Hello,

We strip rust from steel in shipyards and tank farms. Our own crews run the machines, and our depots pay for every repair. We need a six-axis collaborative arm that carries a laser cleaning head, with a teach pendant: 500 sets a year. The head must also come off, so that a man can clean corners with it by hand.

The arm must carry 5 kg at its flange and have a working radius of 886.5 mm, from the shoulder's axis to the centre of the last joint. Every joint should reach 130°/s and turn 150° each way. Two people lift the arm, so keep it under 28 kg. Our control box gives 48 V through an 8 A fuse, and the arm may draw 200 W on average. Rust dust and splashes are everywhere: IP54, with none of the arm's own wiring outside. If power fails, it must stop and hold its load. Stops and enabling follow ISO 10218-1.

Our tables have four M8 threads and two 6 mm dowel holes on a 146 mm circle. The tool flange is ISO 9409-1-50-4-M6, with an eight-pin M8 socket beside it for 24 V, 0.6 A.

Our laser cabinet sends 200 W of pulsed 1064 nm light down a 5 mm fibre, which mustn't bend tighter than R50. It ends in an output head with a 30 mm barrel. We want a cleaning line at least 90 mm wide. Head and mounting together: under 3.5 kg, and whatever the hand holds must survive 200 N from the side. The pendant needs a 12 inch touch screen and must stay under 2 kg.

A depot fitter should change any joint with hand tools in two hours, and the laser's outer window in five minutes.

We can pay 14,000 euros a set, without control box and laser cabinet. You have machining, sheet metal and assembly in house, and the usual suppliers of castings, forgings, mouldings, extrusions, rubber, springs, gears, heat treatment and circuit boards.

# The design

**What the stretched arm asks of its joints**

I split the radius into an upper arm of 408 mm, a forearm of 376 and a wrist step of 102.5, which makes 886.5. The flange stands 94 out from the last joint's centre, square to that step, so it can lie 784 + √(102.5² + 94²) = 923 mm from the shoulder. There 5 kg gives 5 x 9.81 x 0.923 = 45 N m. The arm's own weight gives more. I estimate 2.0 kg at 0.20 m, 4.5 at 0.41, 1.6 at 0.60, 3.0 at 0.78 and 1.8 at 0.89, together 70 N m. So the shoulder holds about 115 N m before it accelerates anything. The elbow holds about 48.

The wrist's worst load is the laser head, not the bare 5 kg. A 3 kg head has its centre about 0.36 m from the first wrist axis: 11 N m, and nearly 2 more for the wrist itself.

**Two joint sizes, each used three times**

Motors in the base with belts up the arm would lighten the joints, but a broken belt would mean stripping the arm, and the depots pay for that. I put a complete drive in every joint. A third size for the elbow would save weight, but it needs another casting die, gear and spare part. At 14,000 euros a set I accept an oversized elbow and make two modules, 1,500 a year of each.

Planetary gears are cheaper, but 5 arc minutes of play is 1.3 mm at 923 mm. I take hat-type strain wave gears, which come with a crossed roller bearing and leave the middle open.

- **Large:** 1.4 N m x 121 x 0.8 = 136 N m, rated 133, with a peak of 207. 3100 / 121 rpm is 154°/s, rated 150.
- **Small:** 0.2 N m x 101 x 0.7 = 14 N m, rated 13.5, with a peak of 34. 3100 / 101 rpm is 184°/s, rated 180.

The small joint would never hold the elbow's 48 N m. At the first wrist axis it has 13.5 against about 13, so little is left for the sleeve's weight.

The brake sits on the fast shaft, where it can be small. A spring drops a hardened pin into a six-armed star, and the star slips between two linings at 1.65 N m, or 200 N m at a large joint. That holds 115, but stays under the gear's 207 only at the nominal friction of 0.35: a tenth more gives 220. So the linings' highest friction must be measured and the spring softened to suit, which lengthens the slip. The price is lost motion. With three arms, a third of a motor turn would be 1° at the joint, so the flange could sink up to 16 mm before the shoulder's star is caught, and then, from a standstill, up to 16 x 115 / (200 - 115) = 22 mm more while it slips, without gear friction. That could crush a hand, so the star has six arms, which halve both, to 8 and 11 mm. Those can still pinch one, so when power fails the drive boards also short the motors' windings, which slows the fall. A capacitor on each board keeps the bridge's lower switches on for that. At full speed the pin would drop only about 0.6 mm in the 2 ms between six arms, hardly past its bevelled edge, and may skip until the motor has slowed. Whether it then catches, and whether the gear stays under its 207 with the windings braking too, is to be tested.

**Wires that turn with the joint**

Slip rings in six joints would cost too much and wear. Joints that turn 175° each way don't need them. Power and CAN run through a steel tube in each hollow shaft, 13 mm inside in the large joints and 8 in the small. They are gripped at the output and tied on the drive board, so that in a large joint the twist spreads over 158 mm of wire. The thick wires, AWG16 and AWG18, rely on the box's 8 A fuse. The wrist's AWG22 has a 4 A fuse at each wrist board.

**A joint that comes off from outside**

Screws driven from inside would mean taking out board, encoders and brake to part two joints. Instead, hexagon screws stand in the next piece's port, twelve M5 at a large joint and ten M3 at a small one. Their heads pass keyholes in the output flange, a 10° twist locks them, and a thin open-jaw wrench tightens them through the 8 mm gap between the modules, 4.5 mm of it clear. At 6 N m each M5 pulls about 6 kN, and 12 x 6000 x 0.15 x 0.0505 m = 545 N m of grip, against a peak of 207. The washers bear on the slots' edges with about 220 MPa, so the flange is 7075 and not 6061. An acetal ring then slides over the gap, and a rubber band with a lip seals it. The band goes on over the arm's free end, which is awkward for a torn one at the base.

**Castings, tubes and caps**

The housings are A356. Sand castings need no steel die, but at 1,500 a year gravity die casting repays its die in thinner walls and less machining. The seats of gear, stator and carrier are bored in one set-up. Base and elbow are needed only 500 times, so they are sand cast. The caps are moulded PC-ABS on foam gaskets.

Both arm tubes are 6063 extrusions with screw ribs inside, which spares welding and straightening. The upper one is 88 across with a 4 mm wall. At its 87 mm seats, without counting the ribs, 207 N m gives 11 MPa. Stiffness matters more: the payload bends this tube by about 0.1 mm at the flange. Turned 6061 collars join it to the shoulder and elbow joints.

**One head for robot and hand**

A robot head and a separate hand gun would each need scanners and a lens, and the price doesn't allow both. I build one head with a pistol grip and hang it from the flange on a 10 mm bracket.

The output head lies clamped in a saddle. A prism folds the beam onto two galvanometer mirrors, and these sweep it through a lens of 170 mm focal length. With 17° each way the line is 2 x 170 x 0.297 = 101 mm. The fan is 41 mm wide at the window, which leaves 48 clear. Saddle, scanner block and lens holder stand on pads milled in one set-up in a cored sand casting, so their heights agree without shims. The lid is bent sheet on a foam seal.

By hand, two brass wheels on a fork keep the focus on the work at a tilt of 30°. Its slots adjust that from 24° to 35°.

Fibre and scanner cables are too thick and stiff for the wrist's 8 mm bore. They run outside in a sleeve, held by a steel stay at the head's back. The fibre leaves on R60, in a boot whose mouth is rounded to R50, and a loop of 1 m gives the wrist its freedom. I estimate only 3 mm between fibre and wrist cap at the worst angles. A crushed fibre could let out 200 W of light, so software keeps the wrist off these angles while the head is on.

The pendant is two PC-ABS shells round a bought touch computer, with two-channel stop and enabling switches. A bare seam would miss IP54, so 2 mm foam gaskets lie there and round the screen. Bosses in the front shell stop them at 1.35 mm, which squeezes them by (2 - 1.35) / 2, or a third.

**Building and mending it**

Each module is built and wired on the bench. The arm then goes up from the base: feed the wires, twist, tighten, draw out the ring and fit the band. The caps go on when the tool end is in place and the bus is plugged in. To change a joint, the fitter opens the caps beside it, unplugs the bus, and takes off all that lies beyond as one piece. The head comes off with four M6 screws, once the sleeve's cable tie is cut.

**Check against the brief**

The limits that I leave to the software are set before the arm first runs.

- **Payload 5 kg, radius 886.5 mm:** met with the load's centre at the flange; 115 N m at the shoulder against 133 rated, and about 9 at the first wrist axis against 13.5. The laser head takes about 13 there, so that margin is to be tested with the sleeve on; if it is used up, the head must be lighter or hang closer to the flange.
- **130°/s:** motors and gears give 150 and 180. Missed under full load when shoulder and elbow lift together: (115 + 48) x 2.27 / 0.8 = about 460 W, against the fuse's 384. One joint alone, with the arm held to 8 A, is to be tested.
- **150° each way:** met by the joints themselves, with 175. Missed by the shoulder over a flat table, which the elbow meets soon after 90°, and with the head on, as it would strike the arm in some wrist positions. With the elbow folded to 175°, the bare wrist would strike the shoulder too. Software prevents that, because there are no hard stops. Is 150° at the joints themselves enough for the buyer, or should a pedestal lift the shoulder clear of the table?
- **Arm under 28 kg, head under 3.5, pendant under 2:** about 24, 3 and 1.6 by estimate; to be weighed.
- **48 V, 8 A, 200 W on average:** 8 A missed at full load and speed, the average to be tested. One large joint at full load and speed gives out 133 x 2.6 = 350 W. With a gear efficiency of 0.8 it draws at least 435, more than the 384 W that the fuse allows for long. Software holds the whole arm to 8 A and to 200 W on average, which slows heavy moves. Are slower moves enough for the buyer, or can the control box give more than 8 A? Until that is answered, this stays open.
- **IP54:** to be tested on arm, head and pendant; the collars' joints with the ports rely on a close metal fit, and the screw holes of joint caps, head lid and pendant on the screws' heads. Sealant at the collars and sealing washers under those heads aren't in the model yet.
- **No arm wiring outside:** met. The laser's sleeve is outside.
- **Stop and hold without power:** the brakes hold by calculation, 200 N m against 115 at the shoulder and 31 against about 13 at the wrist; the drop from a standstill, about 19 mm with six arms from the shoulder alone, its force on a hand and the stop from full speed are to be tested, as is ISO 10218-1. If the drop hurts or the pin skips too long, a friction brake without play must replace pin and star.
- **Table, tool flange and M8 socket:** met in size; the 24 V supply is to be tested.
- **Output head and fibre, R50:** met at rest with R60; the moving loop is to be tested.
- **Line of 90 mm:** met, 101 by calculation.
- **Head off for hand use:** met, with four M6 screws and one cable tie.
- **200 N on the grip:** 200 x 0.07 = 14 N m puts 184 N on each M4 in the case. The two M4 in the plastic grip carry about 470 N each and are the weaker place; to be tested.
- **12 inch screen:** met, 12.1.
- **Joint in two hours, window in five minutes:** to be tested; two M3 screws free the window.
- **14,000 euros:** not costed; quotes for gears, motors, castings and optics must show it before release. Two shared modules, no slip rings, extruded tubes and a single head serve it.

design.py (build123d, millimetres) builds the pieces and their assembly, and ends with product, the parts list, where each made piece names the folder of its shop programs. Its other words: bodies: what moves as one, the first standing still; joins: how the copies of a body hold; joints: a tree, each at 0 in the pose drawn; couples: gears, screws, belts and cables; cables: drawn only; order: each copy with the way it comes from, and how far; show: about six seconds of the product at work; stands: false if it is held, hung or bolted down; mounted: what a wall, door or bench holds; yearly: how many are made in a year; spec: the ratings, loads, sizes and flows of such a product; drives: what moves each axis; tools: tool points with their payload; harnesses: wires and cables with their ends, holds and runs, cut to length. Part 1 of 4:

FILE: design.py
"""Six-axis collaborative arm (5 kg, 886.5 mm) with a laser cleaning head and its teach pendant."""

import functools
import math
from collections import defaultdict
from dataclasses import dataclass

from build123d import *


# ---- Axes
SHOULDER_HEIGHT, UPPER_ARM, FOREARM, FOREARM_STEP, FLANGE_REACH = 122, 408, 376, 121.5, 94
POSE = (0, 13, 86, 21, 85, -10)  # J1 to J6, from the arm standing straight up
TRAVEL = 175

# ---- Fits and threads
SLIP, WIDE_SLIP, BOND = 0.04, 0.1, 0.1  # play of a pilot, of one in a milled housing, and of a bonded seat
CENTRED = 0.01  # least play of the pilots that centre the motor shaft in its gear: fine-turned and gauged to H6/g5
PRESS = 0.005  # interference of the tube's bearing in its hub, M6
EDGE, DRAFT = 0.4, 1.5  # lead-in; degrees
PITCH = {2: 0.4, 2.5: 0.45, 3: 0.5, 4: 0.7, 5: 0.8, 6: 1, 8: 1, 12: 1, 30: 1}
CLEAR = {2.5: 2.9, 3: 3.4, 4: 4.5, 5: 5.5, 6: 6.6, 8: 9}
SOCKET_HEAD = {2: (3.8, 1.5), 2.5: (4.5, 2), 3: (5.5, 2.5), 4: (7, 3), 5: (8.5, 4), 6: (10, 5), 8: (13, 6)}  # across, key
HEX_HEAD, HEX_WASHER = {3: (5.5, 2), 5: (8, 3.5)}, {3: (6, 0.5), 5: (9, 1)}  # across, high
O_RING_GROOVE = {0.8: (1, 0.6), 1: (1.3, 0.8), 1.5: (2, 1.2)}  # by cord: wide, deep
SUNK_HEAD, DRILL_POINT = 2.24, 140

# ---- Joint modules: z is the joint's axis, toward the cap; the side port looks along +x
GAP, RECESS, FLANGE_T, TWIST = 8, 5, 6, 10  # spanner gap, depth of a port, keyhole flange, degrees of a keyhole
COUPLING_TORQUE = {5: 6, 3: 1.3}  # N m, by screw
SLANT, BEAD = 14, 0.6
GASKET_T, GASKET_GAP, STRETCH = 2, 1.35, 1.01  # foam, free and squeezed; a rubber band on its seat
MOUTH_DEPTH, RING_WALL, RING_COLLAR, BAND_PROUD = 7, 1, 2.5, 0.25  # without its band the ring slides back 4.5 clear of the flange
BAND_LIP, LIP_BITE = (2, 0.9), 0.3  # long, thick; how far the housing's rim presses it back
LOCATOR, LOCATOR_SINK, RIB = 2.5, 0.8, 2.7
PLATE_T, BUSH_LIP, LIP_T, SEAL_W, CORD, HUB_CORD, WINDING_GAP = 2.5, 1.5, 1.5, 5, 1.5, 1, 1.25
PRELOAD_H, PRELOAD_FREE = 1.5, 2.5  # the bearings' wave washer, fitted and free
CLIP_PLAY, CLIP_ROOM, CLIP_LAND = 0.1, 0.6, 1.2  # of a circlip in its groove; between it and the seal; metal behind it
TRACK_STEP, TRACK_LEAD, RELIEF, CAM_WEB = 0.1, 15, (1.5, 0.4), 1  # seal track under the journal; degrees; wide, under size
PIN_HEIGHT, PIN_STROKE, PIN_GAP, LUG_WALL, STUD = 4, 3, 0.6, 2, (2, 2.5)  # stud: thread, long
PIN_HEAD, PIN_RELIEF = (1.5, 1), (1, 0.2)  # over size, long; wide, under size
STAR_T, STAR_ARMS, STAR_ARM, BRAKE_PLATE_T, LINING_T = 1.5, 6, (4, 2), 0.5, 0.5  # arm: wide at root and tip
BRAKE_SPRING_H, SPRING_BITE, WAVES = 1.5, 0.15, 3  # fitted; how far a wave spring is drawn into each seat
FLOOR_HOLE, BUSH_L, BUSH_WALL, BUSH_RIB = 8, 5, 0.5, 0.1
HUB_SEAT, CODE_DISC, TUBE_BEARING, MAGNET = (7, 10.5), (11.5, 12), (11, 15), (15.5, 18.5)  # from and to, above the carrier
HUB_WALL, MAGNET_BOSS, READER_GAP, SPACER_H, BOARD_T = 3.5, (2.5, 3.5), 1.5, 20, 1.6  # boss: wall, high
SENSOR_H = 1  # the output encoder's QFN at its highest, under the board
SPACER_THREAD = 5.5  # deep, in the carrier
GROMMET_L, TIE_POST_H, TIE_MOUNT, TERMINAL_H = 8, 10, (4, 8, 6), 3.5  # mount: along the wires, across, high
SOLENOID_ANGLE, READER_ANGLE, LEAD_ANGLE = 105, -105, -150
BRAKE_OHMS = 24  # each solenoid pulls in on 12 V for 0.1 s, and is then held at 30% duty, 0.54 W
READER_FEET = [(7, -8.7), (7, 8.7)]  # from the star's tips
SOCKET_ANGLES = dict(power=82, brake=120, motor=-125, encoder=-85)  # on the drive board
PORT_SOCKETS = dict(power=-3.5, data=4.5)  # to the side of the bus notch's middle
CARRIER_ANGLES, SPACER_ANGLES, PLATE_ANGLES = (30, 160, -160, -30), (48, 180, -48), (45, 135, 225, 315)


@dataclass(frozen=True)
class Module:
    """The sizes of one joint module. Pairs along the axis run from the output toward the cap."""

    name: str
    barrel: float
    neck: float
    wall: float
    rim: float  # the output end
    port: float  # the side port's face
    slant_z: float  # where the slanted rim crosses the axis
    top: float  # of the cap
    cap_wall: float
    crest: float  # of the crease between neck and barrel
    blend: float
    spigot: float
    coupling: tuple  # screw, length, circle, angles
    keyhole: float
    cells: tuple  # radii of the port's centre, inner and outer pockets, and their depth
    posts: tuple  # circle, length, angles
    plate: tuple  # centre plate, its screw circle, its hub
    board: float
    gear: float
    gear_screws: tuple  # screw, length, circle, count
    spline: tuple  # across, wide
    spline_screws: tuple  # length, circle, angles
    hub_t: float  # of the output flange
    race: tuple  # circle, roller, width
    cup: tuple  # across, brim
    front_t: float
    web_t: float
    bearing: tuple  # number, bore, outside, width, inner ring
    bore_clip: tuple  # behind the front bearing: groove, thick
    preload: tuple  # of the wave washer: thick, waves, newtons as fitted
    seal: float
    inner_seal: float  # wide
    spline_seal: tuple  # bore, cord
    stator: tuple  # across, bore, core, end turns
    rotor_bore: float
    carrier: tuple  # underside, top, screw, screw circle
    star: tuple  # across its tips, across its ring, radius at an arm's root
    pin: tuple  # across, long
    solenoid: tuple  # long, wide, high, between its screws
    plunger: tuple  # across, long
    spring: tuple  # of the slip brake: thickness of its three plies, free height, newtons as fitted
    clip: tuple  # groove, thick
    tube: float
    tube_bearing: tuple  # as bearing
    magnet: tuple  # across, radius of its sensor
    bundle: float  # the bus wires, as the grommet grips them
    spacer_circle: float
    motor_leads: tuple  # plug, wire, amperes
    lead_hole: float
    ratio: int
    rating: tuple  # rated N m, peak N m, degrees a second

    out = property(lambda s: GAP - s.rim)  # from the origin to the next port's face
    face = property(lambda s: -s.out - RECESS)
    spline_z = property(lambda s: s.face + s.hub_t)
    race_z = property(lambda s: s.spline_z + s.spline[1])
    brim_z = property(lambda s: s.race_z + 1 + s.race[2])
    front_z = property(lambda s: s.brim_z + s.cup[1])
    shoulder = property(lambda s: s.front_z + s.front_t)
    front_bearing = property(lambda s: s.front_z + SEAL_W + CLIP_ROOM + s.clip[1])
    bearing_back = property(lambda s: s.front_bearing + s.bearing[3])
    rear_bearing = property(lambda s: s.deck - LIP_T - PRELOAD_H - s.bearing[3])
    motor_z = property(lambda s: s.rear_bearing - WINDING_GAP - s.stator[3] - s.stator[2] / 2)
    core = property(lambda s: (s.motor_z - s.stator[2] / 2, s.motor_z + s.stator[2] / 2))
    cam = property(lambda s: (s.spline_z + 1, s.race_z, s.race_z + 7))  # wave generator: face, back, end of its hub
    deck = property(lambda s: s.carrier[1])
    star_z = property(lambda s: s.deck + PIN_HEIGHT - STAR_T / 2)
    spring_z = property(lambda s: s.star_z - LINING_T - BRAKE_PLATE_T - BRAKE_SPRING_H)
    clip_z = property(lambda s: s.star_z + STAR_T + LINING_T + BRAKE_PLATE_T)
    pin_tail = property(lambda s: s.star[0] / 2 + PIN_GAP + s.pin[1])  # its radius, with the brake off
    pin_stop = property(lambda s: s.pin_tail - PIN_HEAD[1] - PIN_STROKE)  # radius of the face that its head drops on
    lug = property(lambda s: (s.star[0] + 2, 2 * s.pin_stop, s.deck + PIN_HEIGHT + s.pin[0] / 2 + LUG_WALL))  # inside, outside, top
    shaft_span = property(lambda s: (s.cam[0] + s.inner_seal + CAM_WEB, s.deck + HUB_SEAT[1]))
    board_z = property(lambda s: s.deck + SPACER_H)
    tube_span = property(lambda s: (s.face + 1, s.board_z + 1.5))
    room = property(lambda s: s.barrel - 2 * s.wall)
    pilot = property(lambda s: s.stator[0] - 2)
    journal = property(lambda s: s.bearing[1])
    seat = property(lambda s: s.journal + 0.01)  # k5
    track = property(lambda s: s.journal - TRACK_STEP)  # of the lip seal, within h11; the bearing passes over it freely
    shaft_bore = property(lambda s: s.tube + (4 if s is LARGE else 1))
    stub = property(lambda s: s.bearing[1] - 1)  # in the wave generator
    flats = property(lambda s: s.stub - 0.8)  # on both ends of the shaft
    solenoid_feet = property(lambda s: [(s.solenoid[0] / 2 + 0.5, side * s.solenoid[3] / 2) for side in (-1, 1)])  # from its front
    board_hole = property(lambda s: s.tube + 2 * MAGNET_BOSS[0] + 2)
    tie_post = property(lambda s: s.pilot / 2 - 2.5)  # its radius, at the bus notch
    lead_circle = property(lambda s: s.pilot - s.lead_hole - 2)
    o_ring = property(lambda s: s.gear_screws[2] - 12)
    hub_seal = property(lambda s: (s.plate[2] - 2 * HUB_CORD, HUB_CORD))
    port_net = property(lambda s: "+48V" if s is LARGE else "+48V_IN")  # a wrist's board has a fuse behind its port
    sleeve = property(lambda s: s.spigot + BOND + 2 * RING_WALL)  # of the sliding ring
    port_plane = property(lambda s: Plane((s.port, 0, 0), x_dir=(0, 0, 1), z_dir=(1, 0, 0)))


LARGE = Module(
    "Large", barrel=122, neck=119, wall=4, rim=-64, port=68.5, slant_z=48, top=82, cap_wall=3, crest=-33, blend=4,
    spigot=114, coupling=(5, 16, 101, tuple(range(15, 360, 30))), keyhole=10, cells=(15, 39, 53, 24),
    posts=(100, 34, (45, 140, -140, -45)), plate=(36, 27, 20), board=104,
    gear=110, gear_screws=(4, 35, 102, 12), spline=(85, 10), spline_screws=(20, 77, tuple(22.5 * k for k in range(16))), hub_t=9,
    race=(87, 7, 20), cup=(62, 3), front_t=5, web_t=8, bearing=(6005, 25, 47, 12, 32), seal=40, inner_seal=5, spline_seal=(66, 1.5),
    stator=(85, 53, 25, 7), rotor_bore=30, carrier=(33, 41, 4, 100), star=(42, 32, 4), pin=(6, 12), spring=(1.05, 3.2, 165),
    bore_clip=(49.5, 1.75), preload=(0.45, 5, 138), solenoid=(20, 16, 13, 23), plunger=(5, 16),
    clip=(23.9, 1.2), tube=15, tube_bearing=(6702, 15, 21, 4, 17), magnet=(28, 15), bundle=5.4,
    spacer_circle=72, motor_leads=("VH 3", "AWG18", 9), lead_hole=8, ratio=121, rating=(133, 207, 150))
SMALL = Module(
    "Small", barrel=78, neck=75.5, wall=3, rim=-47, port=47.5, slant_z=32, top=60, cap_wall=2, crest=-26, blend=3,
    spigot=71, coupling=(3, 12, 62, tuple(a for a in range(30, 360, 30) if a != 180)), keyhole=6.8, cells=(9.5, 23.5, 33.5, 15),
    posts=(61, 28, (60, 180, -60)), plate=(27, 19, 14), board=67,
    gear=70, gear_screws=(3, 25, 64, 8), spline=(50, 6), spline_screws=(16, 44, tuple(a for a in range(0, 360, 30) if a % 90)), hub_t=8,
    race=(52, 5, 14), cup=(36, 2.5), front_t=3.5, web_t=6, bearing=(6902, 15, 28, 7, 19), seal=25, inner_seal=3, spline_seal=(38, 0.8),
    stator=(50, 29, 16, 4), rotor_bore=17, carrier=(18, 24, 3, 61), star=(26, 20, 2), pin=(4, 8.5), spring=(0.6, 2.4, 50),
    bore_clip=(29.4, 1.2), preload=(0.25, 4, 44), solenoid=(12, 10, 8, 15.4), plunger=(3, 11),
    clip=(14.3, 1), tube=10, tube_bearing=(6700, 10, 15, 4, 12), magnet=(21, 11.5), bundle=3.2,
    spacer_circle=44, motor_leads=("XH 3", "AWG24", 1.6), lead_hole=6, ratio=101, rating=(13.5, 34, 180))
CAP_DRAFT, CAP_LIP, CAP_SCREW_GRIP = 2.5, (1.6, 3.5), 3  # lip: proud, high
CAP_FACET, CAP_PANEL = (23, 20), (69, 0.8)  # wrist cap: from the middle, degrees; across, proud
CAP_GROOVES = (17, 6, 2.6, 1)  # large cap: count, pitch, wide, deep

# ---- Base
BASE_D, BASE_T, BASE_BOLTS, BASE_SPOT_FACE, BASE_ROOM, BASE_FLOOR = 172, 22, 146, (15, 2), 86, 6
BASE_H = SHOULDER_HEIGHT - LARGE.out
BOSS_W, BOSS_H, BOSS_FACE, SOCKET_Z, SOCKET_HOLE, SOCKET_FLANGE, SOCKET_SCREWS = 38, 46, 84, 28, 20, (31, 3), 24
BOSS_FLARE = 20  # degrees of each cheek
SOCKET_SEAL = 24

# ---- Upper arm and forearm
COLLAR_H, COLLAR_TOP, COLLAR_SEAT, COLLAR_WEB, COLLAR_BORE, COLLAR_GRIP = 25, 93, 12, 8, 60, 8
COLLAR_RELIEF = 0.2  # of its shoulder over the port's lip, so that it bears under its screws
COLLAR_ANGLES = tuple(a + side for a in range(0, 360, 90) for side in (-15, 15))
UPPER_TUBE = dict(d=88, seat=87, wall=4, rib=11, circle=74, screw=5, angles=tuple(range(0, 360, 45)))  # ribs
FORE_TUBE = dict(d=76, wall=4, rib=8, circle=SMALL.coupling[2], screw=3, angles=tuple(range(30 + TWIST, 360, 60)))  # ribs
RATING_PLATE = (108, 182, 122, 100, 0.3)  # from and to, above J2's port; first angle, degrees round the tube; thick
UPPER_LENGTH = UPPER_ARM - 2 * (LARGE.port + COLLAR_SEAT)
ELBOW_RISE, ELBOW_RUN, ELBOW_WALL, ELBOW_FULL = FOREARM_STEP - LARGE.out, 72, 4.5, 0.03
ELBOW_RING, ELBOW_SPIGOT, ELBOW_BORE = (86, 21), 24, 58
FORE_SEAT, FORE_BAND, WRIST_BAND, DOWEL_AT, DOWEL_ANGLES = 69, (74, 5.5), 5, 3.6, (45, 135, 225, 315)
FORE_LENGTH = FOREARM - SMALL.port - WRIST_BAND - ELBOW_RUN
ADAPTER_NECK, ADAPTER_T, ADAPTER_BORE, BUNG_BORE = (54, 7), 6, 44, 5
ADAPTER_END = FLANGE_T - RECESS + ADAPTER_NECK[1] + ADAPTER_T

# ---- Tool end; its flange is ISO 9409-1-50-4-M6
TOOL_LENGTH = FLANGE_REACH - SMALL.out
TOOL_RING, TOOL_RING_BORE, TOOL_ROOM, TOOL_FLOOR, TOOL_SOCKET_Z = 9.5, 46, 54, -27, -16.5
TOOL_SCREW_ANGLES = tuple(a for a in range(15, 360, 30) if a not in (15, 345))
TOOL_BOARD, TOOL_BOARD_SCREWS, TOOL_SPACER = 51, [(0, 21), (0, -21)], 3
TOOL_PLUG_RADIUS, TOOL_PLUG_ANGLES = 18, dict(power=155, data=-155)
TOOL_PINS = {"GND": "white", "+24V": "brown", "DO0": "green", "DO1": "yellow", "DI0": "grey", "AI1": "pink", "DI1": "blue", "AI0": "red"}
ISO_PILOT, ISO_RECESS, ISO_CIRCLE, ISO_DOWEL = (63, 6), (31.5, 5), 50, 6

# ---- Laser head: x along the beam from its back, z up from its underside
BRACKET_W, BRACKET_T, BRACKET_SINK, BRACKET_ENDS, BRACKET_CORNER, HEAD_DROP = 74, 10, 2, (35, 131), 6, 186
HEAD_W, HEAD_WALL, HEAD_FLOOR, HEAD_ENDS, HEAD_ROUND = 87, 3.5, 4, (8, 7), 3
HEAD_SEAM = (4, 0.5)  # down both sides: from the back, deep
HEAD_TOP = [(0, 70), (190, 70), (330, 58), (376, 45)]
HEAD_L, HEAD_H = HEAD_TOP[-1][0], HEAD_TOP[0][1]
HEAD_SCREWS, GLANDS = [(y, 62) for y in (-28, -9, 9, 28)], [(26, 44), (26, 20)]
SCANNER_CABLE, TRIGGER_CABLE = 3, 3.8
GLAND_BORES = dict(Upper=[(-2.4, SCANNER_CABLE), (2, TRIGGER_CABLE)], Lower=[(0, SCANNER_CABLE)])  # above the middle, across
LID_T, LID_PLAY, LID_BEND, LID_SCREWS, LID_SCREW_Y, LATCH_X = 2, 1, 2, (30, 320), 33, 180
LID_CORNER, FINGER_NOTCH = 6, (10, 26, 3)  # notch in the far rim: x from, to, deep
LEDGE_W, LEDGE_T, LID_SEAL, LID_SEAL_GAP, LID_BOSS = 4, 3.5, 3, 2, (6, 14)  # foam, free and squeezed; boss: its pip, deep
PADS, BENCH_Z = [(65, 159, -34, 25), (260, 340, -28, 26)], 7  # milled in one set-up: x from, to, y from, to
BEAM_Y, BEAM_Z, MIRROR_X, LENS_Z = -14, 37, 304, 24
COLLIMATOR_TAIL, TAIL_D, TAIL_SCREWS, BOOT_L = 21.5, 34, (6, 15), 15  # screws: count, from the case
COLLIMATOR_D, SADDLE_X, SADDLE, CLAMP_T, CLAMP_GAP = 30, 85, (36, 42), 20, 1
SEAT_LEAD, SEAT_LEAD_ANGLE, SEAT_LEAD_ROUND = 0.9, 20, 0.2  # lead-in for the collimator's O-ring, to ISO 3601-2
BLOCK, OPTICS_DOWEL = (272, 314, -29, 12, 44.5), (3, 8)  # scanner block: x from, to, y from, to, top
SCANNER_D, SCANNER_L, PRISM, HOLDER_X, HOLDER, LENS_THREAD = 14, 44, 15, 316, (8, 46, 42), 30
# A 100 mm line takes 17 degrees of beam each way: the fan is 25 wide where it leaves the lens, and 41 at the window.
WINDOW, WINDOW_LAND, WINDOW_CORNER = (56, 26, 2), 4, 4
GRIP_W, GRIP_ROUND = 28, 4
GRIP = [(94, 0), (94, -8), (114, -14), (116, -36), (86, -88), (86, -103), (126, -119), (153, -16), (160, -8), (160, 0)]
GRIP_SCREWS, GRIP_WIRE, TRIGGER_Z = [(121, 0), (147, 0)], 134, -34
FOOT_T, GRIP_PLATE = 4, (92, 162, -24, 24)  # the flanges of grip and scanner cover
GRIP_PLATE_SCREWS = [(x, y) for x in (108, 153) for y in (-19, 19)]
COVER_W, COVER = 44, [(252, 0), (282, -36), (334, -36), (334, 0)]
COVER_Y, COVER_RIM = -5, 7
COVER_SCREWS = [(x, COVER_Y + side * (COVER_W + COVER_RIM) / 2) for x in (270, 334) for side in (1, -1)]
COVER_POCKET = (273.5, 316, 13, 22.5)  # x from, to, half width, deep
FORK_T, FORK_ROOT, FORK_BAR, LEG_W, WHEEL_X, WHEEL = 6, (346, 392), (428, 436), 7, 508, (18, 8)
FORK_SCREW_X, FORK_SCREW_Y, FORK_SLIDE, FORK_SINK = (355, 365), 33, 4, (6.2, 3)  # slide: each way; for the heads: wide, deep
FORK_SCREWS = [(x, side * FORK_SCREW_Y) for x in FORK_SCREW_X for side in (-1, 1)]
FORK_BOSS = 7  # in the nose's corners, as high as the pads: how far it reaches past the screws
FOCAL_LENGTH, WORKING_DISTANCE = 170, 194
SCANNER_HOLE, GROMMET_GRIP, GROMMET_TIGHT = 18, 0.2, 0.8  # a grommet's bore under what it seals, and its outside over its hole
FLOOR_GROMMETS = {"Scanner grommet": (SCANNER_HOLE, SCANNER_D - 2 * GROMMET_GRIP),
                  "Trigger cable grommet": (FLOOR_HOLE, TRIGGER_CABLE - GROMMET_GRIP),
                  "Scanner cable grommet": (FLOOR_HOLE, SCANNER_CABLE - GROMMET_GRIP)}  # hole, bore
FIBRE_D, FIBRE_BEND, FIBRE_TURN = 5, 60, 65  # from the collimator to the sleeve: radius, degrees
SLEEVE_D, SLEEVE_CORE = 25.5, 8.2  # the sleeve, and the fibre and cables in it as they are gripped
SLEEVE_HOLDER, HOLDER_FOOT, HOLDER_INSERT = (31, 22), (48, 6, 17), (3, 8)  # across, long; wide, thick, under the axis; from, to
STAY_T, STAY_W, STAY_Z, STAY_BEND, STAY_KNEE, STAY_SCREW_Y, STAY_TOE = 4, 18, 10, 5, 30, (-14, 2), 9

# ---- Teach pendant: about the middle of its screen
PENDANT_AT, PENDANT_TURN = (-212, -226), 4.5
PENDANT = [(156, 124), (174, 99), (173, 82), (142, 47), (148, 25), (142, 10), (148, -6), (142, -21), (143, -36), (166, -60), (162, -80), (136, -107)]
PENDANT_H, PENDANT_SEAM, PENDANT_WALL, SCREEN, PANEL = 50, 34, 2.5, (246, 184), (258, 190, 20)
PENDANT_SCREWS = [(x, y) for x in (-120, -40, 40, 120) for y in (-99.5, 116.5)]
PANEL_SCREWS = [(x, y) for x in (-133, 133) for y in (-66, 66)]
STOP_AT, POWER_AT, SWITCH_HOLE, SIDE_HOLE_Z, PENDANT_CABLE = (148, 99), (-151, 102), 16.2, 20, 7.3

# ---- Wiring
POWER_PAIR, CAN_PAIR = {"+48V": "red", "GND": "black"}, {"CANH": "white", "CANL": "blue"}
DATA_PAIR = {"kind": "2xAWG26 twisted pair", "d": 2.2}
BASE_PLUGS = dict(power=("XT30", (14, -4, 14)), data=("JST SM 2", (14, -4, 28)))  # and where each pair lies
BASE_LOOP = [[-14, 22, 20], [-28, -2, 20], [-14, -16, 22], [0, -4, 32]]
TOOL_LOOP = [(7, 1, -14), (16, 7, -14), (10, 16, -12), (-2, 15, -9)]
WRIST_FUSE = 4  # amperes, slow
BUS_SOCKETS = dict(power=("J1", "J2"), data=("J3", "J4"))  # toward the tube, toward the port
ARM_CABLE_WAY = [[12, -230, 16], [33, -332, 5]]
LASER_LINK_ENDS = [((40, 320, 3.5), (1, 0, 0)), ((150, 410, 3.5), (-0.3, -1, 0))]
SLEEVE_LOOP = [[-110, 200, 500], [-50, 290, 410], [10, 390, 330], [105, 440, 305], [180, 385, 345], [170, 300, 410], [115, 230, 425]]
SLEEVE_TIE, SLEEVE_TIE_AT = (3.6, 1.2), (185, -27)  # wide, thick; from the upper arm's port, degrees round it
LEAD_LENGTHS = {  # in a large and a small joint
    "motor": (65, 54), "brake": (24, 25), "encoder": (45, 32),
    "tube": (158, 118), "tube power": (8.1, 5.7), "tube data": (30, 28), "port power": (26, 26), "port data": (25, 25)}
CUT_LENGTHS = {
    "Base bus": 80, "Shoulder bus": 61, "Upper arm bus": 410, "Forearm bus": 360, "Forearm tail": 52, "Wrist 1 bus": 41, "Wrist 2 bus": 41,
    "Base tail power": 70, "Base tail data": 65, "Base plugs": 37, "Tool bus": 75, "Tool socket": 18, "Arm cable": 191, "Laser link": 155,
    "Pendant cable": 115, "Pendant jacket": 36, "Pendant computer": 190, "Pendant switches": 110,
    "Pendant enable": 100, "Pendant stop": 220, "Pendant power": 390,
    "First scanner": 120, "First scanner wall": 175, "Second scanner wall": 175, "Trigger wall": 100,
    "Second scanner": 32, "Scanner floor": 135, "Trigger": 21, "Trigger floor": 85, "First scanner tail": 100, "Second scanner tail": 94,
    "Trigger tail": 101, "Fibre": 71.4, "Holder": 18, "Sleeve loop": 1000, "Sleeve tail": 198, "Trigger wires": 19,
    **{f"J{number} {lead}": lengths[number > 3] for number in range(1, 7) for lead, lengths in LEAD_LENGTHS.items()}}

# ---- The work: a rusty plate
WORK_AT, WORK_TURN, WORK = (-520, 105), 0, (750, 290, 3)
STRIPS = [  # J1 to J6 along each strip that is cleaned: the head leans 27 degrees, and its focus lies on the plate
    [(-10, -4.8, 1.3, -5.3, 9.5, 1.1), (-8.7, -12.8, -6, -4.5, 8.9, 2.3), (-7.7, -21, -14.8, -5, 8.5, 3.1),
     (-6.9, -29.5, -25.3, -7, 8.2, 3.7), (-6.3, -39.4, -39.2, -10.9, 7.9, 4.3)],
    [(2.5, -35.6, -33.6, -9, 3.8, 12.3), (2.7, -26, -20.8, -5.9, 3.8, 12.4), (3.1, -17, -10.3, -4.3, 3.6, 12.7),
     (3.5, -8.5, -1.8, -4.3, 3.4, 13.1), (4.1, -0.1, 5.2, -5.7, 3.1, 13.7)]]


# ======== Ways of drawing
def polar(radius, angle):
    return radius * math.cos(math.radians(angle)), radius * math.sin(math.radians(angle))


def circle_of(diameter, angles):
    return [polar(diameter / 2, a) for a in angles]


def evenly(count, first=0):
    return [first + k * 360 / count for k in range(count)]


def lean(height, degrees=DRAFT):
    return height * math.tan(math.radians(degrees))


def above(z):
    return Plane.XY.offset(z)


def hanging(z):
    return Plane((0, 0, z), x_dir=(1, 0, 0), z_dir=(0, 0, -1))


def radial(radius, angle, z):
    """The plane that touches a cylinder about Z, looking outward."""
    return Plane((*polar(radius, angle), z), x_dir=(0, 0, 1), z_dir=(*polar(1, angle), 0))


def steps(start, *lands):
    """(diameter, z) corners of a stepped surface; each land is (diameter, where it ends)."""
    ends = [start, *(z for _, z in lands)]
    return [(d, z) for (d, _), span in zip(lands, zip(ends, ends[1:])) for z in span]


def contour(outside, inside=None, edge=EDGE):
    """The closed half section (radius, z) of a round piece, with a lead-in at every square outer corner."""
    inside = inside or [(0, outside[0][1]), (0, outside[-1][1])]
    corners, points = [Vector(d / 2, z) for d, z in [*outside, *inside[::-1]]], []
    for before, here, after in zip([corners[-1], *corners], corners, [*corners[1:], corners[0]]):
        come, go = here - before, after - here
        size = min(edge, 0.3 * come.length, 0.3 * go.length)
        if size and here.X and come.normalized().cross(go.normalized()).Z > 0.95:
            points += [here - come.normalized() * size, here + go.normalized() * size]
        else:
            points.append(here)
    return [(p.X, p.Y) for p in points]


def outline(points, plane=Plane.XY, radius=0):
    """A sketch of a polygon, its corners rounded."""
    turning = sum(a[0] * b[1] - a[1] * b[0] for a, b in zip(points, [*points[1:], points[0]]))
    with BuildSketch(plane) as sketch:
        Polygon(*(points if turning > 0 else points[::-1]), align=None)
        if radius:
            fillet(sketch.vertices(), radius)
    return sketch.sketch


def oblong(x0, x1, y0, y1, plane=Plane.XY, radius=0):
    return outline([(x0, y0), (x1, y0), (x1, y1), (x0, y1)], plane, radius)


def disc(diameter, plane=Plane.XY):
    with BuildSketch(plane) as sketch:
        Circle(diameter / 2)
    return sketch.sketch


def hexagon(across, plane=Plane.XY):
    with BuildSketch(plane) as sketch:
        RegularPolygon(across / 2, 6, major_radius=False)
    return sketch.sketch


def spin(section, mode=Mode.ADD):
    """Revolves a half section about Z into the piece being built."""
    revolve(outline(section, Plane.XZ), Axis.Z, mode=mode)


def ring(outside, bore, z0, z1, edge=EDGE):
    return contour(steps(z0, (outside, z1)), steps(z0, (bore, z1)), edge)


def face_groove(bore, cord):
    """Circle, width and depth of the groove for an O-ring in a flat face."""
    return bore + cord, *O_RING_GROOVE[cord]


def groove_ring(bore, cord, plane):
    """That groove, sunk under a plane."""
    circle, width, depth = face_groove(bore, cord)
    return plane.location * round_piece(ring(circle + width, circle - width, -depth, 0, 0))


def groove_middle(cord, plane):
    return plane.offset(-O_RING_GROOVE[cord][1] / 2).location


@dataclass
class Holes:
    """Like holes. Each mouth is a plane that looks out of the metal; a tapped hole's d is its thread."""

    name: str
    mouths: list
    d: float
    depth: float
    through: bool = False
    tapped: bool = False
    reamed: bool = False
    counterbore: tuple = None  # across, deep
    countersink: float = 0

    core = property(lambda h: round(h.d - PITCH[h.d], 2) if h.tapped else h.d - 0.2 * h.reamed)
    drilled = property(lambda h: h.depth + (0 if h.through else 1.6 * PITCH[h.d] if h.tapped else 0.6 * h.reamed))

    def section(self):
        wall = [(self.d / 2, 0), (self.d / 2, -self.depth)]
        if self.counterbore:
            across, deep = self.counterbore
            wall[:1] = [(across / 2, 0), (across / 2, -deep), (self.d / 2, -deep)]
        if self.countersink:
            wall[:1] = [(self.countersink / 2, 0), (self.d / 2, (self.d - self.countersink) / 2)]
        if self.drilled > self.depth:
            wall += [(self.core / 2, -self.depth), (self.core / 2, -self.drilled)]
        point = 0 if self.through else lean(self.core / 2, 90 - DRILL_POINT / 2)
        return [(0, 0), *wall, (0, -self.drilled - point)]

    def seats(self):
        """Where the screws' heads bear."""
        return [mouth.offset(-self.counterbore[1] if self.counterbore else 0).location for mouth in self.mouths]


def mouths(z, spots, way=1):
    return [Plane((x, y, z), x_dir=(1, 0, 0), z_dir=(0, 0, way)) for x, y in spots]


def end_mouths(x, spots, way):
    return [Plane((x, y, z), x_dir=(0, 1, 0), z_dir=(way, 0, 0)) for y, z in spots]


def sunk(name, places, screw, depth):
    return Holes(name, places, CLEAR[screw], depth, through=True, countersink=SUNK_HEAD * screw)


def drill(*patterns):
    """Cuts holes into the piece being built."""
    for holes in patterns:
        bit = revolve(outline(holes.section(), Plane.XZ), Axis.Z, mode=Mode.PRIVATE)
        add([mouth.location * bit for mouth in holes.mouths], mode=Mode.SUBTRACT, clean=False)


def round_piece(section, *patterns):
    with BuildPart() as piece:
        spin(section)
        drill(*patterns)
    return piece.part


def tapered(sketch, amount, taper=DRAFT):
    """A drafted prism, to be added to a piece or cut from it."""
    with BuildPart() as prism:
        extrude(sketch, amount, taper=taper)
    return prism.part


# ======== The coupling between modules: a port with standing screws, and a keyhole flange
def port_holes(s, plane):
    """The coupling screws' holes in a port's floor, and the locating screw's hole in its lip."""
    screw, length, circle, angles = s.coupling
    floor = [Plane(plane.location * m.location) for m in mouths(-RECESS, circle_of(circle, angles))]
    lip = Plane(plane.location * radial(s.neck / 2 + EDGE, 0, -RECESS / 2).location)
    return (Holes("coupling screws", floor, screw, length - FLANGE_T + (2 if s is LARGE else 1), tapped=True),
            Holes("locating screw", [lip], LOCATOR + 0.1, 3.5, through=True, counterbore=(5.5, LOCATOR_SINK + EDGE)))


def port_recess(s, plane):
    radius = s.spigot / 2
    return plane.location * round_piece([(0, -RECESS), (radius, -RECESS), (radius, -EDGE), (radius + EDGE, 0), (0, 0)])


def locator_hole(s, face):
    return Holes("locating screw", [radial(s.spigot / 2, 0, face + RECESS / 2)], LOCATOR, 5.5, tapped=True)


def keyholes(s, face):
    screw, _, circle, angles = s.coupling
    with BuildSketch(above(face)) as sketch:
        for angle in angles:
            with BuildLine(mode=Mode.PRIVATE) as path:
                CenterArc((0, 0), circle / 2, angle, TWIST)
            SlotArc(path.wire(), CLEAR[screw])
        with Locations(circle_of(circle, [a + TWIST for a in angles])):
            Circle(s.keyhole / 2)
    return sketch.sketch


# ======== Joint module: housing and cap
def slant_plane(s, lift=0):
    return Plane(Pos(0, 0, s.slant_z) * Rot(0, -SLANT, 0)).offset(lift)


def slant_oval(s, diameter, rise=0):
    """Where a cylinder about the axis meets the slanted rim, raised along the axis."""
    with BuildSketch(Plane(Pos(0, 0, rise) * slant_plane(s).location)) as sketch:
        Ellipse(diameter / 2 / math.cos(math.radians(SLANT)), diameter / 2, rotation=180)
    return sketch.sketch


def crease(s):
    """What the barrel loses between its output end and the wave-shaped ramp."""
    def loop(diameter, crest, trough):
        points = [(*polar(diameter / 2, a), crest + (trough - crest) * math.cos(math.radians(a)) ** 2) for a in evenly(24, 180)]
        return Wire([Edge.make_spline([Vector(p) for p in points], periodic=True, parameters=list(range(25)))])

    trough = s.rim + 2
    behind = Solid.make_loft([loop(s.neck - 8, s.rim - 5, s.rim - 5), loop(s.neck - 1, s.crest - 1.8, trough - 1.8),
                              loop(s.barrel + 1, s.crest + 1.8, trough + 1.8), loop(s.barrel + 12, s.crest + 2, trough + 2),
                              loop(s.barrel + 14, 0, 0)], ruled=True)
    with BuildPart() as skim:
        revolve(outline(ring(s.barrel + 10, s.neck, s.rim - 1, s.crest + 3, 0), Plane.XZ.rotated((0, 0, 180))), Axis.Z)
        add(behind, mode=Mode.SUBTRACT)
    return skim.part


def housing_skin(s, hollows=(), holes=()):
    """The T-shaped outside, with what is sunk into its port."""
    with BuildPart() as skin:
        with Locations(Pos(0, 0, s.rim) * Rot(0, 0, 180)):
            Cylinder(s.barrel / 2, s.top - s.rim, align=(Align.CENTER, Align.CENTER, Align.MIN))
        extrude(disc(s.neck, s.port_plane), -s.port)
        for hollow in hollows:
            add(hollow, mode=Mode.SUBTRACT)
        drill(*holes)
        fillet([e for e in skin.edges().filter_by(GeomType.BSPLINE) if e.length > s.neck / 2], s.blend)
        add(crease(s), mode=Mode.SUBTRACT)
        loft([slant_oval(s, s.barrel - BEAD, -6), slant_oval(s, s.barrel + 2 * BEAD, -2.5), slant_oval(s, s.barrel + 2 * BEAD, 1)], ruled=True)
        split(bisect_by=slant_plane(s), keep=Keep.BOTTOM)
    return skin.part


@functools.cache
def housing_room(s, stock=0):
    """The room under the cap, which reaches down round the motor's sleeve between four bosses"""
    floor, seat = s.shoulder + s.web_t, s.carrier[0] + stock
    sleeve, wall, boss = s.stator[0] / 2 + s.wall, s.room / 2, s.carrier[2] + 1
    with BuildPart() as room:
        spin([(0, seat), (sleeve, seat), (sleeve + lean(seat - floor), floor), (wall - lean(seat - floor, 1), floor),
              (wall + lean(s.top - seat, 1), s.top), (0, s.top)])
        fillet(room.edges().group_by(Axis.Z)[0], 1.5)
        rib = tapered(oblong(sleeve - 2, wall + 4, -boss - lean(seat - floor), boss + lean(seat - floor), above(floor - 1)), seat - floor + 1)
        add([Rot(0, 0, a) * rib for a in CARRIER_ANGLES], mode=Mode.SUBTRACT)
    return room.part


def cell(r0, r1, half_angle, rib):
    """One pocket between two rings and two radial ribs, about +x."""
    with BuildSketch() as sketch:
        apex = rib / 2 / math.sin(math.radians(half_angle))
        x, y = polar(2 * r1, half_angle)
        Polygon((apex, 0), (apex + x, -y), (apex + x, y), align=None)
        Circle(r1, mode=Mode.INTERSECT)
        if r0:
            Circle(r0, mode=Mode.SUBTRACT)
        fillet([v for v in sketch.vertices() if abs(v.Y) > 0.1], 1.2)
    return sketch.sketch


@functools.cache
def port_pockets(s):
    """The pockets between the port's ribs, and its wire window, which opens toward the cap."""
    centre, inner, outer, depth = s.cells
    screw, _, _, angles = s.coupling
    start = s.port_plane.offset(-RECESS + 1.5).location * Rot(180, 0, 0)
    window = 30 + angles[0] % 30
    bays = [a for a in evenly(12, angles[0] % 30 + 15)]
    with BuildPart() as pockets:
        inside, outside = tapered(cell(centre + RIB, inner, 15, RIB), depth), tapered(cell(inner + RIB, outer, 15, 2 * screw + 1), depth)
        add([start * Rot(0, 0, a) * inside for a in bays if window < a < 360 - window])
        add([start * Rot(0, 0, a) * outside for a in bays])
        Cylinder(s.barrel / 2 - 0.3, 2 * s.barrel, rotation=(0, 0, 180), mode=Mode.SUBTRACT)
        through = s.port - RECESS - s.stator[0] / 2 - s.wall - 1
        add([start * tapered(shape, through) for shape in (disc(2 * centre), cell(0, inner, window, RIB))])
    return pockets.part


def housing_bore(s):
    """Mouth for the sliding ring, seats of gear and stator, and the carrier's pilot"""
    return steps(s.rim, (s.sleeve + 0.4, s.rim + MOUTH_DEPTH), (s.gear, s.shoulder), (s.stator[0], s.core[1]), (s.pilot, s.carrier[0]))


def housing_section(s):
    return contour(steps(s.rim, (s.neck, s.carrier[0])), housing_bore(s))


def gear_spots(s):
    _, _, circle, count = s.gear_screws
    return circle_of(circle, evenly(count, 0 if s is SMALL else 15))


def housing_holes(s):
    seat, _, screw, circle = s.carrier
    return (Holes("gear screws", mouths(s.shoulder, gear_spots(s), -1), s.gear_screws[0], s.web_t + 3, tapped=True),
            Holes("carrier screws", mouths(seat, circle_of(circle, CARRIER_ANGLES)), screw, 2 * screw + 1.5, tapped=True),
            *port_holes(s, s.port_plane))


def make_housing(s):
    bore = [(r, z) for r, z in housing_section(s) if r < s.neck / 2 - EDGE - 0.01]
    gear_screws, carrier_screws, coupling, locator = housing_holes(s)
    with BuildPart() as housing:
        add(housing_skin(s, (port_recess(s, s.port_plane), port_pockets(s)), [coupling]))
        add(housing_room(s), mode=Mode.SUBTRACT)
        spin([(0, s.carrier[0]), *bore, (0, s.rim)], Mode.SUBTRACT)
        drill(gear_screws, carrier_screws, locator)
    return housing.part


def post_spots(s):
    return circle_of(s.posts[0], s.posts[2])


@functools.cache
def cap_form(s, wall=0):
    """The cap's drafted outside, or with a wall its inside; both run on below the rim."""
    low, top = s.slant_z - lean(s.barrel / 2, SLANT), s.top - wall
    radius = lambda z: s.barrel / 2 - wall - lean(z - low, CAP_DRAFT)
    eave = top - (CAP_PANEL[1] if s is SMALL and not wall else 0)
    with BuildPart() as form:
        spin([(0, low - 5), (radius(low - 5), low - 5), (radius(eave), eave), (0, eave)])
        if s is SMALL:
            start, fall = CAP_FACET
            facets = [Plane(Rot(0, 0, a) * Pos(0, start, eave) * Rot(-fall, 0, 0)) for a in (0, 180)]
            for facet in facets:
                split(bisect_by=facet, keep=Keep.BOTTOM)
            fillet([e for e in form.edges() if e.geom_type != GeomType.LINE and e.center().Z > low], 1 if wall else 2)
            if not wall:
                add(cap_panel(facets, eave))
        else:
            fillet(form.edges().group_by(Axis.Z)[-1], 6 - wall)
    return form.part


def cap_panel(facets, eave):
    """The raised field on a wrist cap, which follows its two facets."""
    across, proud = CAP_PANEL
    with BuildPart() as panel:
        extrude(disc(across + 1, above(eave - 6)), 6 + proud, taper=8)
        for facet in facets:
            split(bisect_by=Plane(Pos(0, 0, proud) * facet.location), keep=Keep.BOTTOM)
    return panel.part


def cap_holes(s):
    return Holes("cap screws", mouths(s.deck + s.posts[1] + CAP_SCREW_GRIP, post_spots(s)), CLEAR[3], CAP_SCREW_GRIP, through=True)


def screw_wells(s, width, z):
    """Slots that run from the cap screws out through the cap's edge, and widen upward."""
    with BuildSketch(Plane((s.posts[0] / 2 + 10, 0, s.top + 1), x_dir=(1, 0, 0), z_dir=(0, 0, -1))) as slot:
        SlotCenterToCenter(20, width)
    return [Rot(0, 0, a) * tapered(slot.sketch, s.top + 1 - z, CAP_DRAFT) for a in s.posts[2]]


@functools.cache
def cap_room(s):
    with BuildPart() as room:
        add(cap_form(s, s.cap_wall + 0.4))
        add(screw_wells(s, 7 + 2 * s.cap_wall, s.deck + s.posts[1]), mode=Mode.SUBTRACT)
    return room.part


@functools.cache
def cap_skin(s):
    proud, high = CAP_LIP
    with BuildPart() as skin:
        add(cap_form(s))
        lip = s.barrel + 2 * proud
        loft([slant_oval(s, lip), slant_oval(s, lip - 0.4, high), slant_oval(s, s.barrel - 5, high + 3)], ruled=True)
        add(screw_wells(s, 7, s.deck + s.posts[1] + CAP_SCREW_GRIP), mode=Mode.SUBTRACT)
        if s is LARGE:
            count, pitch, wide, deep = CAP_GROOVES
            for x in (pitch * (k - count // 2) for k in range(count)):
                reach = math.sqrt((s.posts[0] / 2 + 1) ** 2 - (abs(x) + 1) ** 2)
                groove = oblong(-wide / 2, wide / 2, -reach, reach, Plane((x, 0, s.top), x_dir=(1, 0, 0), z_dir=(0, 0, -1)))
                extrude(groove, deep, taper=15, mode=Mode.SUBTRACT)
        split(bisect_by=slant_plane(s, GASKET_GAP))
    return skin.part


def make_cap(s):
    with BuildPart() as cap:
        add(cap_skin(s))
        add(cap_room(s), mode=Mode.SUBTRACT)
        drill(cap_holes(s))
    return cap.part


def make_gasket(s):
    stretch = 1 / math.cos(math.radians(SLANT))
    with BuildPart() as gasket:
        with BuildSketch():
            for radius, mode in ((s.barrel / 2 + BEAD, Mode.ADD), (s.room / 2 + 0.4, Mode.SUBTRACT)):
                Ellipse(radius * stretch, radius, mode=mode)
        extrude(amount=GASKET_T)
    return gasket.part


# ======== Joint module: the output side
def output_flange_section(s):
    plate, _, hub = s.plate
    return contour(steps(s.face, (s.spigot - WIDE_SLIP, s.face + FLANGE_T), (s.spline[0] + 2.5, s.spline_z + 2)),
                   steps(s.face, (plate + 0.4, s.face + PLATE_T), (hub, s.spline_z), (s.spline[0], s.spline_z + 2)))


def output_flange_holes(s):
    screw, (_, circle, angles) = s.gear_screws[0], s.spline_screws
    return (Holes("spline screws", mouths(s.face, circle_of(circle, angles), -1), CLEAR[screw], s.hub_t, through=True,
                  counterbore=(SOCKET_HEAD[screw][0] + 0.5, screw + 0.3)),
            Holes("plate screws", mouths(s.face + PLATE_T, circle_of(s.plate[1], PLATE_ANGLES), -1), 2.5, s.hub_t - PLATE_T, through=True,
                  tapped=True),
            locator_hole(s, s.face))


def make_output_flange(s):
    with BuildPart() as flange:
        spin(output_flange_section(s))
        extrude(keyholes(s, s.face), FLANGE_T, mode=Mode.SUBTRACT)
        add(groove_ring(*s.spline_seal, above(s.spline_z)), mode=Mode.SUBTRACT)
        drill(*output_flange_holes(s))
    return flange.part


def centre_plate_section(s):
    plate, _, hub = s.plate
    return contour(steps(s.face, (plate, s.face + PLATE_T), (hub - SLIP, s.spline_z)),
                   steps(s.face, (s.tube - 2, s.tube_span[0]), (s.tube, s.spline_z)), 0.3)


def centre_plate_holes(s):
    return sunk("plate screws", mouths(s.face, circle_of(s.plate[1], PLATE_ANGLES), -1), 2.5, PLATE_T)


def hub_groove(s):
    """For the O-ring on the centre plate: diameter, from, to"""
    (width, depth), middle = O_RING_GROOVE[HUB_CORD], (s.face + PLATE_T + s.spline_z) / 2
    return s.plate[2] - 2 * depth, middle - width / 2, middle + width / 2


def make_centre_plate(s):
    with BuildPart() as plate:
        spin(centre_plate_section(s))
        spin(ring(s.plate[2] + 1, *hub_groove(s), 0), Mode.SUBTRACT)
        drill(centre_plate_holes(s))
    return plate.part


def make_wire_tube(s):
    """Keeps the wires off the motor shaft, and carries the output's angle back to the drive board. It is hardened and ground for its seal."""
    return round_piece(ring(s.tube - SLIP, s.tube - 2, *s.tube_span, 0.2))


def sliding_ring_section(s):
    """With the band off it slides into the housing's mouth, and lets a spanner reach the coupling screws."""
    length, bore, slope = GAP + 1, s.spigot + BOND, lambda h: 2 * lean(h, 0.6)
    return contour([(s.neck, 0), (s.neck - slope(RING_COLLAR), RING_COLLAR), (s.sleeve + slope(length - RING_COLLAR), RING_COLLAR),
                    (s.sleeve, length)],
                   [(bore + slope(length), 0), (bore, length)], 0)


def make_sliding_ring(s):
    return round_piece(sliding_ring_section(s))


def rubber_band(outside, seat, high):
    """Its bore is moulded smaller than the seat that it is stretched onto."""
    return round_piece(ring(outside + 2 * BAND_PROUD, round(seat / STRETCH, 1), 0, high, 0))


def make_band(s):
    """Of 50 Shore A. Its greased lip runs on the housing's rim with 0.1 N a mm and seals the joint; that push also shuts the ring on the port."""
    (long, thick), high = BAND_LIP, GAP - RING_COLLAR
    outside, bore, tip = s.neck / 2 + BAND_PROUD, round(s.sleeve / STRETCH, 1) / 2, high + LIP_BITE
    return round_piece([(bore, 0), (outside, 0), (outside, tip - EDGE), (outside - EDGE, tip), (outside - thick, tip),
                        (outside - thick, high - long), (bore, high - long)])


# ======== Joint module: motor shaft, bearing flanges and brake
def bearing_lip(s):
    return s.seal - 3


def front_flange_section(s):
    """The front bearing lies between its lip and a circlip, and takes the gear's thrust both ways."""
    outside, end = s.bearing[2], bore_clip_groove(s)[2] + CLIP_LAND
    return contour(steps(s.front_z, (s.gear - CENTRED, s.shoulder), (outside + 7, end)),
                   steps(s.front_z, (s.seal, s.front_z + SEAL_W), (s.seal - 2, s.front_bearing), (outside, end)))


def bore_clip_groove(s):
    """Diameter, from, to: DIN 472."""
    return s.bore_clip[0], s.bearing_back, s.bearing_back + s.bore_clip[1] + CLIP_PLAY


def front_flange_holes(s):
    return Holes("gear screws", mouths(s.front_z, gear_spots(s), -1), CLEAR[s.gear_screws[0]], s.front_t, through=True)


def make_front_flange(s):
    with BuildPart() as flange:
        spin(front_flange_section(s))
        groove, *span = bore_clip_groove(s)
        spin(ring(groove, s.seal, *span, 0), Mode.SUBTRACT)
        add(groove_ring(s.o_ring, CORD, hanging(s.front_z)), mode=Mode.SUBTRACT)
        drill(front_flange_holes(s))
    return flange.part

def shaft_nose(s, stock=0):
    """The stub, and the seal's track with its lead-in, as (diameter, z)."""
    track_start = s.cam[2] + lean((s.track - s.stub) / 2, 90 - TRACK_LEAD)
    return [*steps(s.shaft_span[0], (s.stub - CENTRED + 2 * stock, s.cam[2])),
            *steps(track_start, (s.track + 2 * stock, s.front_bearing - s.clip[1]))]


def shaft_section(s, stock=0):
    """Stock is left for grinding on the nose and both journals."""
    (start, end), seat = s.shaft_span, s.seat + 2 * stock
    body = steps(s.front_bearing, (seat, s.bearing_back), (s.bearing[4], s.core[0]), (s.rotor_bore - SLIP, s.rear_bearing), (seat, end))
    return contour([*shaft_nose(s, stock), *body], steps(start, (s.shaft_bore, end)), 0.3)


def shaft_flats(s):
    """From and to: under the wave generator's set screws, and under the brake plates and the encoder hub."""
    return (s.shaft_span[0], s.cam[2] - 1), (s.spring_z, s.shaft_span[1])


def shaft_grooves(s):
    """Diameter, from, to: at the gear's end and at the cap's, a circlip's groove to DIN 471 and the grinding wheel's relief."""
    (groove, thick), (wide, under) = s.clip, RELIEF
    return (((groove, s.front_bearing - thick, s.front_bearing + CLIP_PLAY), (s.journal - under, s.bearing_back - wide, s.bearing_back)),
            ((groove, s.clip_z - CLIP_PLAY, s.clip_z + thick), (s.journal - under, s.rear_bearing, s.rear_bearing + wide)))


def make_shaft(s):
    with BuildPart() as shaft:
        spin(shaft_section(s))
        for end in shaft_grooves(s):
            for groove in end:
                spin(ring(s.journal + 1, *groove, 0), Mode.SUBTRACT)
        for z0, z1 in shaft_flats(s):
            for side in (1, -1):
                extrude(oblong(side * s.flats / 2, side * s.stub, -s.stub, s.stub, above(z0)), z1 - z0, mode=Mode.SUBTRACT)
    return shaft.part


def solenoid_place(s):
    return Rot(0, 0, SOLENOID_ANGLE) * Pos(s.pin_tail + EDGE, 0, s.deck)


def pin_place(s):
    return radial(s.pin_tail, SOLENOID_ANGLE, s.deck + PIN_HEIGHT).location


def reader_place(s):
    return Rot(0, 0, READER_ANGLE) * Pos(s.star[0] / 2, 0, s.deck)


def carrier_section(s):
    """As turned, with a whole ring on the deck, of which the mill leaves the brake pin's lug."""
    inside, outside, top = s.lug
    return contour(steps(s.rear_bearing, (s.pilot - CENTRED, s.carrier[0]), (s.room - 3, s.deck), (outside, top)),
                   steps(s.rear_bearing, (s.bearing[2], s.deck - LIP_T), (bearing_lip(s), s.deck), (inside, top)))


def beside_lug(s):
    inside, outside, _ = s.lug
    half = s.pin[0] / 2 + 2 * LUG_WALL
    with BuildSketch(above(s.deck)) as sketch:
        Circle(outside / 2 + 8)
        Circle(inside / 2 - 6, mode=Mode.SUBTRACT)
        add(oblong(0, outside, -half, half), rotation=SOLENOID_ANGLE, mode=Mode.SUBTRACT)
    return sketch.sketch


def pin_guide(s):
    inside, outside, _ = s.lug
    return Holes("brake pin", [radial(outside / 2, SOLENOID_ANGLE, s.deck + PIN_HEIGHT)], s.pin[0], (outside - inside) / 2 + 0.5, through=True,
                 reamed=True)


def carrier_holes(s):
    seat, deck, screw, circle = s.carrier
    feet = lambda place, pair: mouths(deck, [tuple((place * Pos(*foot)).position)[:2] for foot in pair])
    whole = deck - s.rear_bearing
    return (Holes("carrier screws", mouths(deck, circle_of(circle, CARRIER_ANGLES)), CLEAR[screw], deck - seat, through=True),
            Holes("posts", mouths(deck, post_spots(s)), 3, deck - seat, through=True, tapped=True),
            Holes("spacers", mouths(deck, circle_of(s.spacer_circle, SPACER_ANGLES)), 3, SPACER_THREAD, tapped=True),
            Holes("solenoid", feet(solenoid_place(s), s.solenoid_feet), 2.5, deck - seat, through=True, tapped=True),
            Holes("reader", feet(reader_place(s), READER_FEET), 2.5, 4.2, tapped=True),
            Holes("motor leads", mouths(deck, circle_of(s.lead_circle, [LEAD_ANGLE])), s.lead_hole, whole, through=True),
            *([Holes("tie post", mouths(deck, [(s.tie_post, 0)]), 3, whole, through=True, tapped=True)] if s is LARGE else []))


def carrier_notch(s):
    """The way of the bus wires from the port's window up to the board."""
    return oblong(s.pilot / 2 + 2, s.barrel, -9, 9, above(s.carrier[0]), 3.5)


def solenoid_bed(s):
    """A pocket, open to the rim, that sinks the large solenoid to the pin's height: its floor and its depth"""
    long, wide, high, _ = s.solenoid
    depth = high / 2 - PIN_HEIGHT + 0.5
    return oblong(-PIN_STROKE, long + 8, -wide / 2 - 0.5, wide / 2 + 0.5, Plane(solenoid_place(s)).offset(-depth), 3.2), depth


def make_carrier(s):
    with BuildPart() as carrier:
        spin(carrier_section(s))
        extrude(carrier_notch(s), s.deck - s.carrier[0], mode=Mode.SUBTRACT)
        extrude(beside_lug(s), s.lug[2] - s.deck, mode=Mode.SUBTRACT)
        if s is LARGE:
            extrude(*solenoid_bed(s), mode=Mode.SUBTRACT)
        drill(*carrier_holes(s), pin_guide(s))
    return carrier.part


def brake_spacer_section(s):
    """Stands on the bearing's inner ring, and widens to a seat for the spring."""
    foot, seat = s.rear_bearing + s.bearing[3], s.spring_z
    return contour(steps(foot, (s.bearing[4], foot + 0.8), (bearing_lip(s) - 1, seat)), steps(foot, (s.journal + 0.1, seat)), 0.2)


def make_brake_spacer(s):
    return round_piece(brake_spacer_section(s))


def make_brake_disc(s):
    """A light star, whose arms and ring spring when the pin catches one. It then slips between its linings until the rotor stands"""
    (tips, across, root), (wide, narrow) = s.star, STAR_ARM
    arm = outline([(across / 2 - 1, -wide / 2), (tips / 2, -narrow / 2), (tips / 2, narrow / 2), (across / 2 - 1, wide / 2)])
    with BuildPart() as star:
        with BuildSketch() as sketch:
            Circle(across / 2)
            for angle in evenly(STAR_ARMS, 180 / STAR_ARMS):  # the pin's gap lies along +x, and the circle's seam in it
                add(arm, rotation=angle)
            fillet([v for v in sketch.vertices() if math.hypot(v.X, v.Y) < across / 2 + 0.1 and abs(v.Y) > 0.1], root)
            Circle(s.journal / 2 + 0.1, mode=Mode.SUBTRACT)
        extrude(amount=STAR_T)
    return Rot(0, 0, SOLENOID_ANGLE) * star.part


def make_brake_plate(s):
    """Carries a lining, and is keyed on the shaft's flats"""
    with BuildPart() as plate:
        extrude(disc(s.star[1]), BRAKE_PLATE_T)
        with BuildSketch():
            Circle(s.journal / 2 + 0.1)
            Rectangle(s.flats + 0.2, s.star[1], mode=Mode.INTERSECT)
        extrude(amount=BRAKE_PLATE_T, mode=Mode.SUBTRACT)
    return plate.part


def brake_pin_section(s, stock=0):
    """Its tail is at z = 0, with a head that ends the stroke on the carrier's lug; stock is left for grinding."""
    (across, long), (over, head) = s.pin, PIN_HEAD
    return contour(steps(-long, (across - SLIP + 2 * stock, -head), (across + over, 0)))


def brake_pin_relief(s):
    """Diameter, from, to: for the grinding wheel, under the head."""
    wide, under = PIN_RELIEF
    return s.pin[0] - under, -PIN_HEAD[1] - wide, -PIN_HEAD[1]


def brake_pin_hole():
    return Holes("plunger", mouths(0, [(0, 0)]), STUD[0], STUD[1] + 0.7, tapped=True)


def make_brake_pin(s):
    """Hardened and ground. The carrier's lug takes the star's blow, and the solenoid only pulls"""
    with BuildPart() as pin:
        spin(brake_pin_section(s))
        spin(ring(s.pin[0] + 1, *brake_pin_relief(s), 0), Mode.SUBTRACT)
        drill(brake_pin_hole())
    return pin.part


# ======== Joint module: encoders. The motor's is optical, so the output's magnet can't upset it; both come off with their hubs
def encoder_hub_section(s):
    """Sits on the shaft's end; the code disc lies on its shoulder, and the wire tube's bearing in its mouth."""
    (foot, shaft_end), (floor, top), seat = HUB_SEAT, TUBE_BEARING, s.tube_bearing[2]
    return contour(steps(foot, (s.journal + 2 * HUB_WALL, CODE_DISC[0]), (seat + 4 - SLIP, top)),
                   steps(foot, (s.journal + SLIP, shaft_end), (seat - 1.5, floor), (seat - PRESS, top)), 0.2)


def encoder_hub_hole(s):
    return Holes("set screw", [radial(s.journal / 2 + HUB_WALL, 180, HUB_SEAT[1] - 1.5)], 2, HUB_WALL + 0.5, through=True, tapped=True)


def make_encoder_hub(s):
    return round_piece(encoder_hub_section(s), encoder_hub_hole(s))


def magnet_hub_section(s):
    """Carries the magnet under its boss. It is set 0.5 clear of the wire tube's bearing, which floats on the tube and passes no thrust."""
    (wall, high), foot = MAGNET_BOSS, MAGNET[0]
    return contour(steps(foot, (s.tube + 2 - SLIP, MAGNET[1]), (s.tube + 2 * wall, MAGNET[1] + high)),
                   steps(foot, (s.tube, MAGNET[1] + high)), 0.2)


def magnet_hub_holes(s):
    wall, high = MAGNET_BOSS
    return Holes("set screws", [radial(s.tube / 2 + wall, a, MAGNET[1] + high / 2) for a in (135, -135)], 2, wall + 0.5, through=True, tapped=True)


def make_magnet_hub(s):
    return round_piece(magnet_hub_section(s), magnet_hub_holes(s))


# ======== Joint module: bought units
def race(s, play):
    """The V of the crossed rollers, as (diameter, z)."""
    circle, roller, width = s.race
    middle = s.race_z + (width + 1) / 2
    return [(circle + play, middle - roller / 2), (circle + roller + play, middle), (circle + play, middle + roller / 2)]


def gear_holes(s, z, depth):
    return Holes("gear screws", mouths(z, gear_spots(s), -1), CLEAR[s.gear_screws[0]], depth, through=True)


def inner_race_holes(s):
    return Holes("spline screws", mouths(s.race_z, circle_of(*s.spline_screws[1:]), -1), s.gear_screws[0], 7, tapped=True)


def make_outer_race(s):
    z0, z1, bore = s.race_z + 1, s.brim_z, s.race[0] + 0.2
    return round_piece(contour(steps(z0, (s.gear - CENTRED, z1)), [(bore, z0), *race(s, 0.2), (bore, z1)]), gear_holes(s, z0, z1 - z0))


def make_inner_race(s):
    z0, z1 = s.race_z, s.brim_z - 1
    return round_piece(contour([(s.race[0], z0), *race(s, 0), (s.race[0], z1)], steps(z0, (s.cup[0] + 2, z1))), inner_race_holes(s))


def make_circular_spline(s):
    holes = Holes("spline screws", mouths(s.spline_z, circle_of(*s.spline_screws[1:]), -1), CLEAR[s.gear_screws[0]], s.spline[1], through=True)
    return round_piece(ring(s.spline[0] - SLIP, s.cup[0] + 0.4, s.spline_z, s.race_z), holes)


def make_flexspline(s):
    cup, brim = s.cup
    hat = contour(steps(s.cam[0], (cup, s.brim_z), (s.gear - CENTRED, s.front_z)),
                  steps(s.cam[0], (cup - 1, s.brim_z + 0.5), (s.o_ring - 4, s.front_z)), 0)
    return round_piece(hat, gear_holes(s, s.brim_z, brim))


def wave_generator_holes(s):
    return Holes("set screws", [radial(s.stub / 2 + 5, a, s.cam[2] - 3.5) for a in (0, 180)], 3, 5.5, through=True, tapped=True)


def make_wave_generator(s):
    """A web in its bore stops on the shaft's end"""
    face, back, end = s.cam
    bore = steps(face, (s.stub, face + s.inner_seal), (s.shaft_bore + 0.5, s.shaft_span[0]), (s.stub, end))
    return round_piece(contour(steps(face, (s.cup[0] - 1.4, back), (s.stub + 10, end)), bore, 0.2), wave_generator_holes(s))


def make_stator(s):
    (across, bore, _, turns), (z0, z1) = s.stator, s.core
    return round_piece(contour(steps(z0 - turns, (across - 4, z0), (across - SLIP, z1), (across - 4, z1 + turns)),
                               steps(z0 - turns, (bore + 3, z0), (bore, z1), (bore + 3, z1 + turns))))


def make_rotor(s):
    return round_piece(ring(s.stator[1] - 1, s.rotor_bore, *s.core))


def ball_track(bearing, play):
    """The row of balls between a bearing's rings, as (diameter, z)."""
    _, bore, _, width, inner = bearing
    groove = max(inner - 2, (inner + bore) / 2)
    return [(inner + play, 0), (inner + play, 0.25 * width), (groove + play, width / 2), (inner + play, 0.75 * width), (inner + play, width)]


def make_bearing_inner(bearing):
    return round_piece(contour(ball_track(bearing, 0), steps(0, (bearing[1], bearing[3])), 0.3))


def make_bearing_outer(bearing):
    return round_piece(contour(steps(0, bearing[2:4]), ball_track(bearing, 0.3), 0.3))
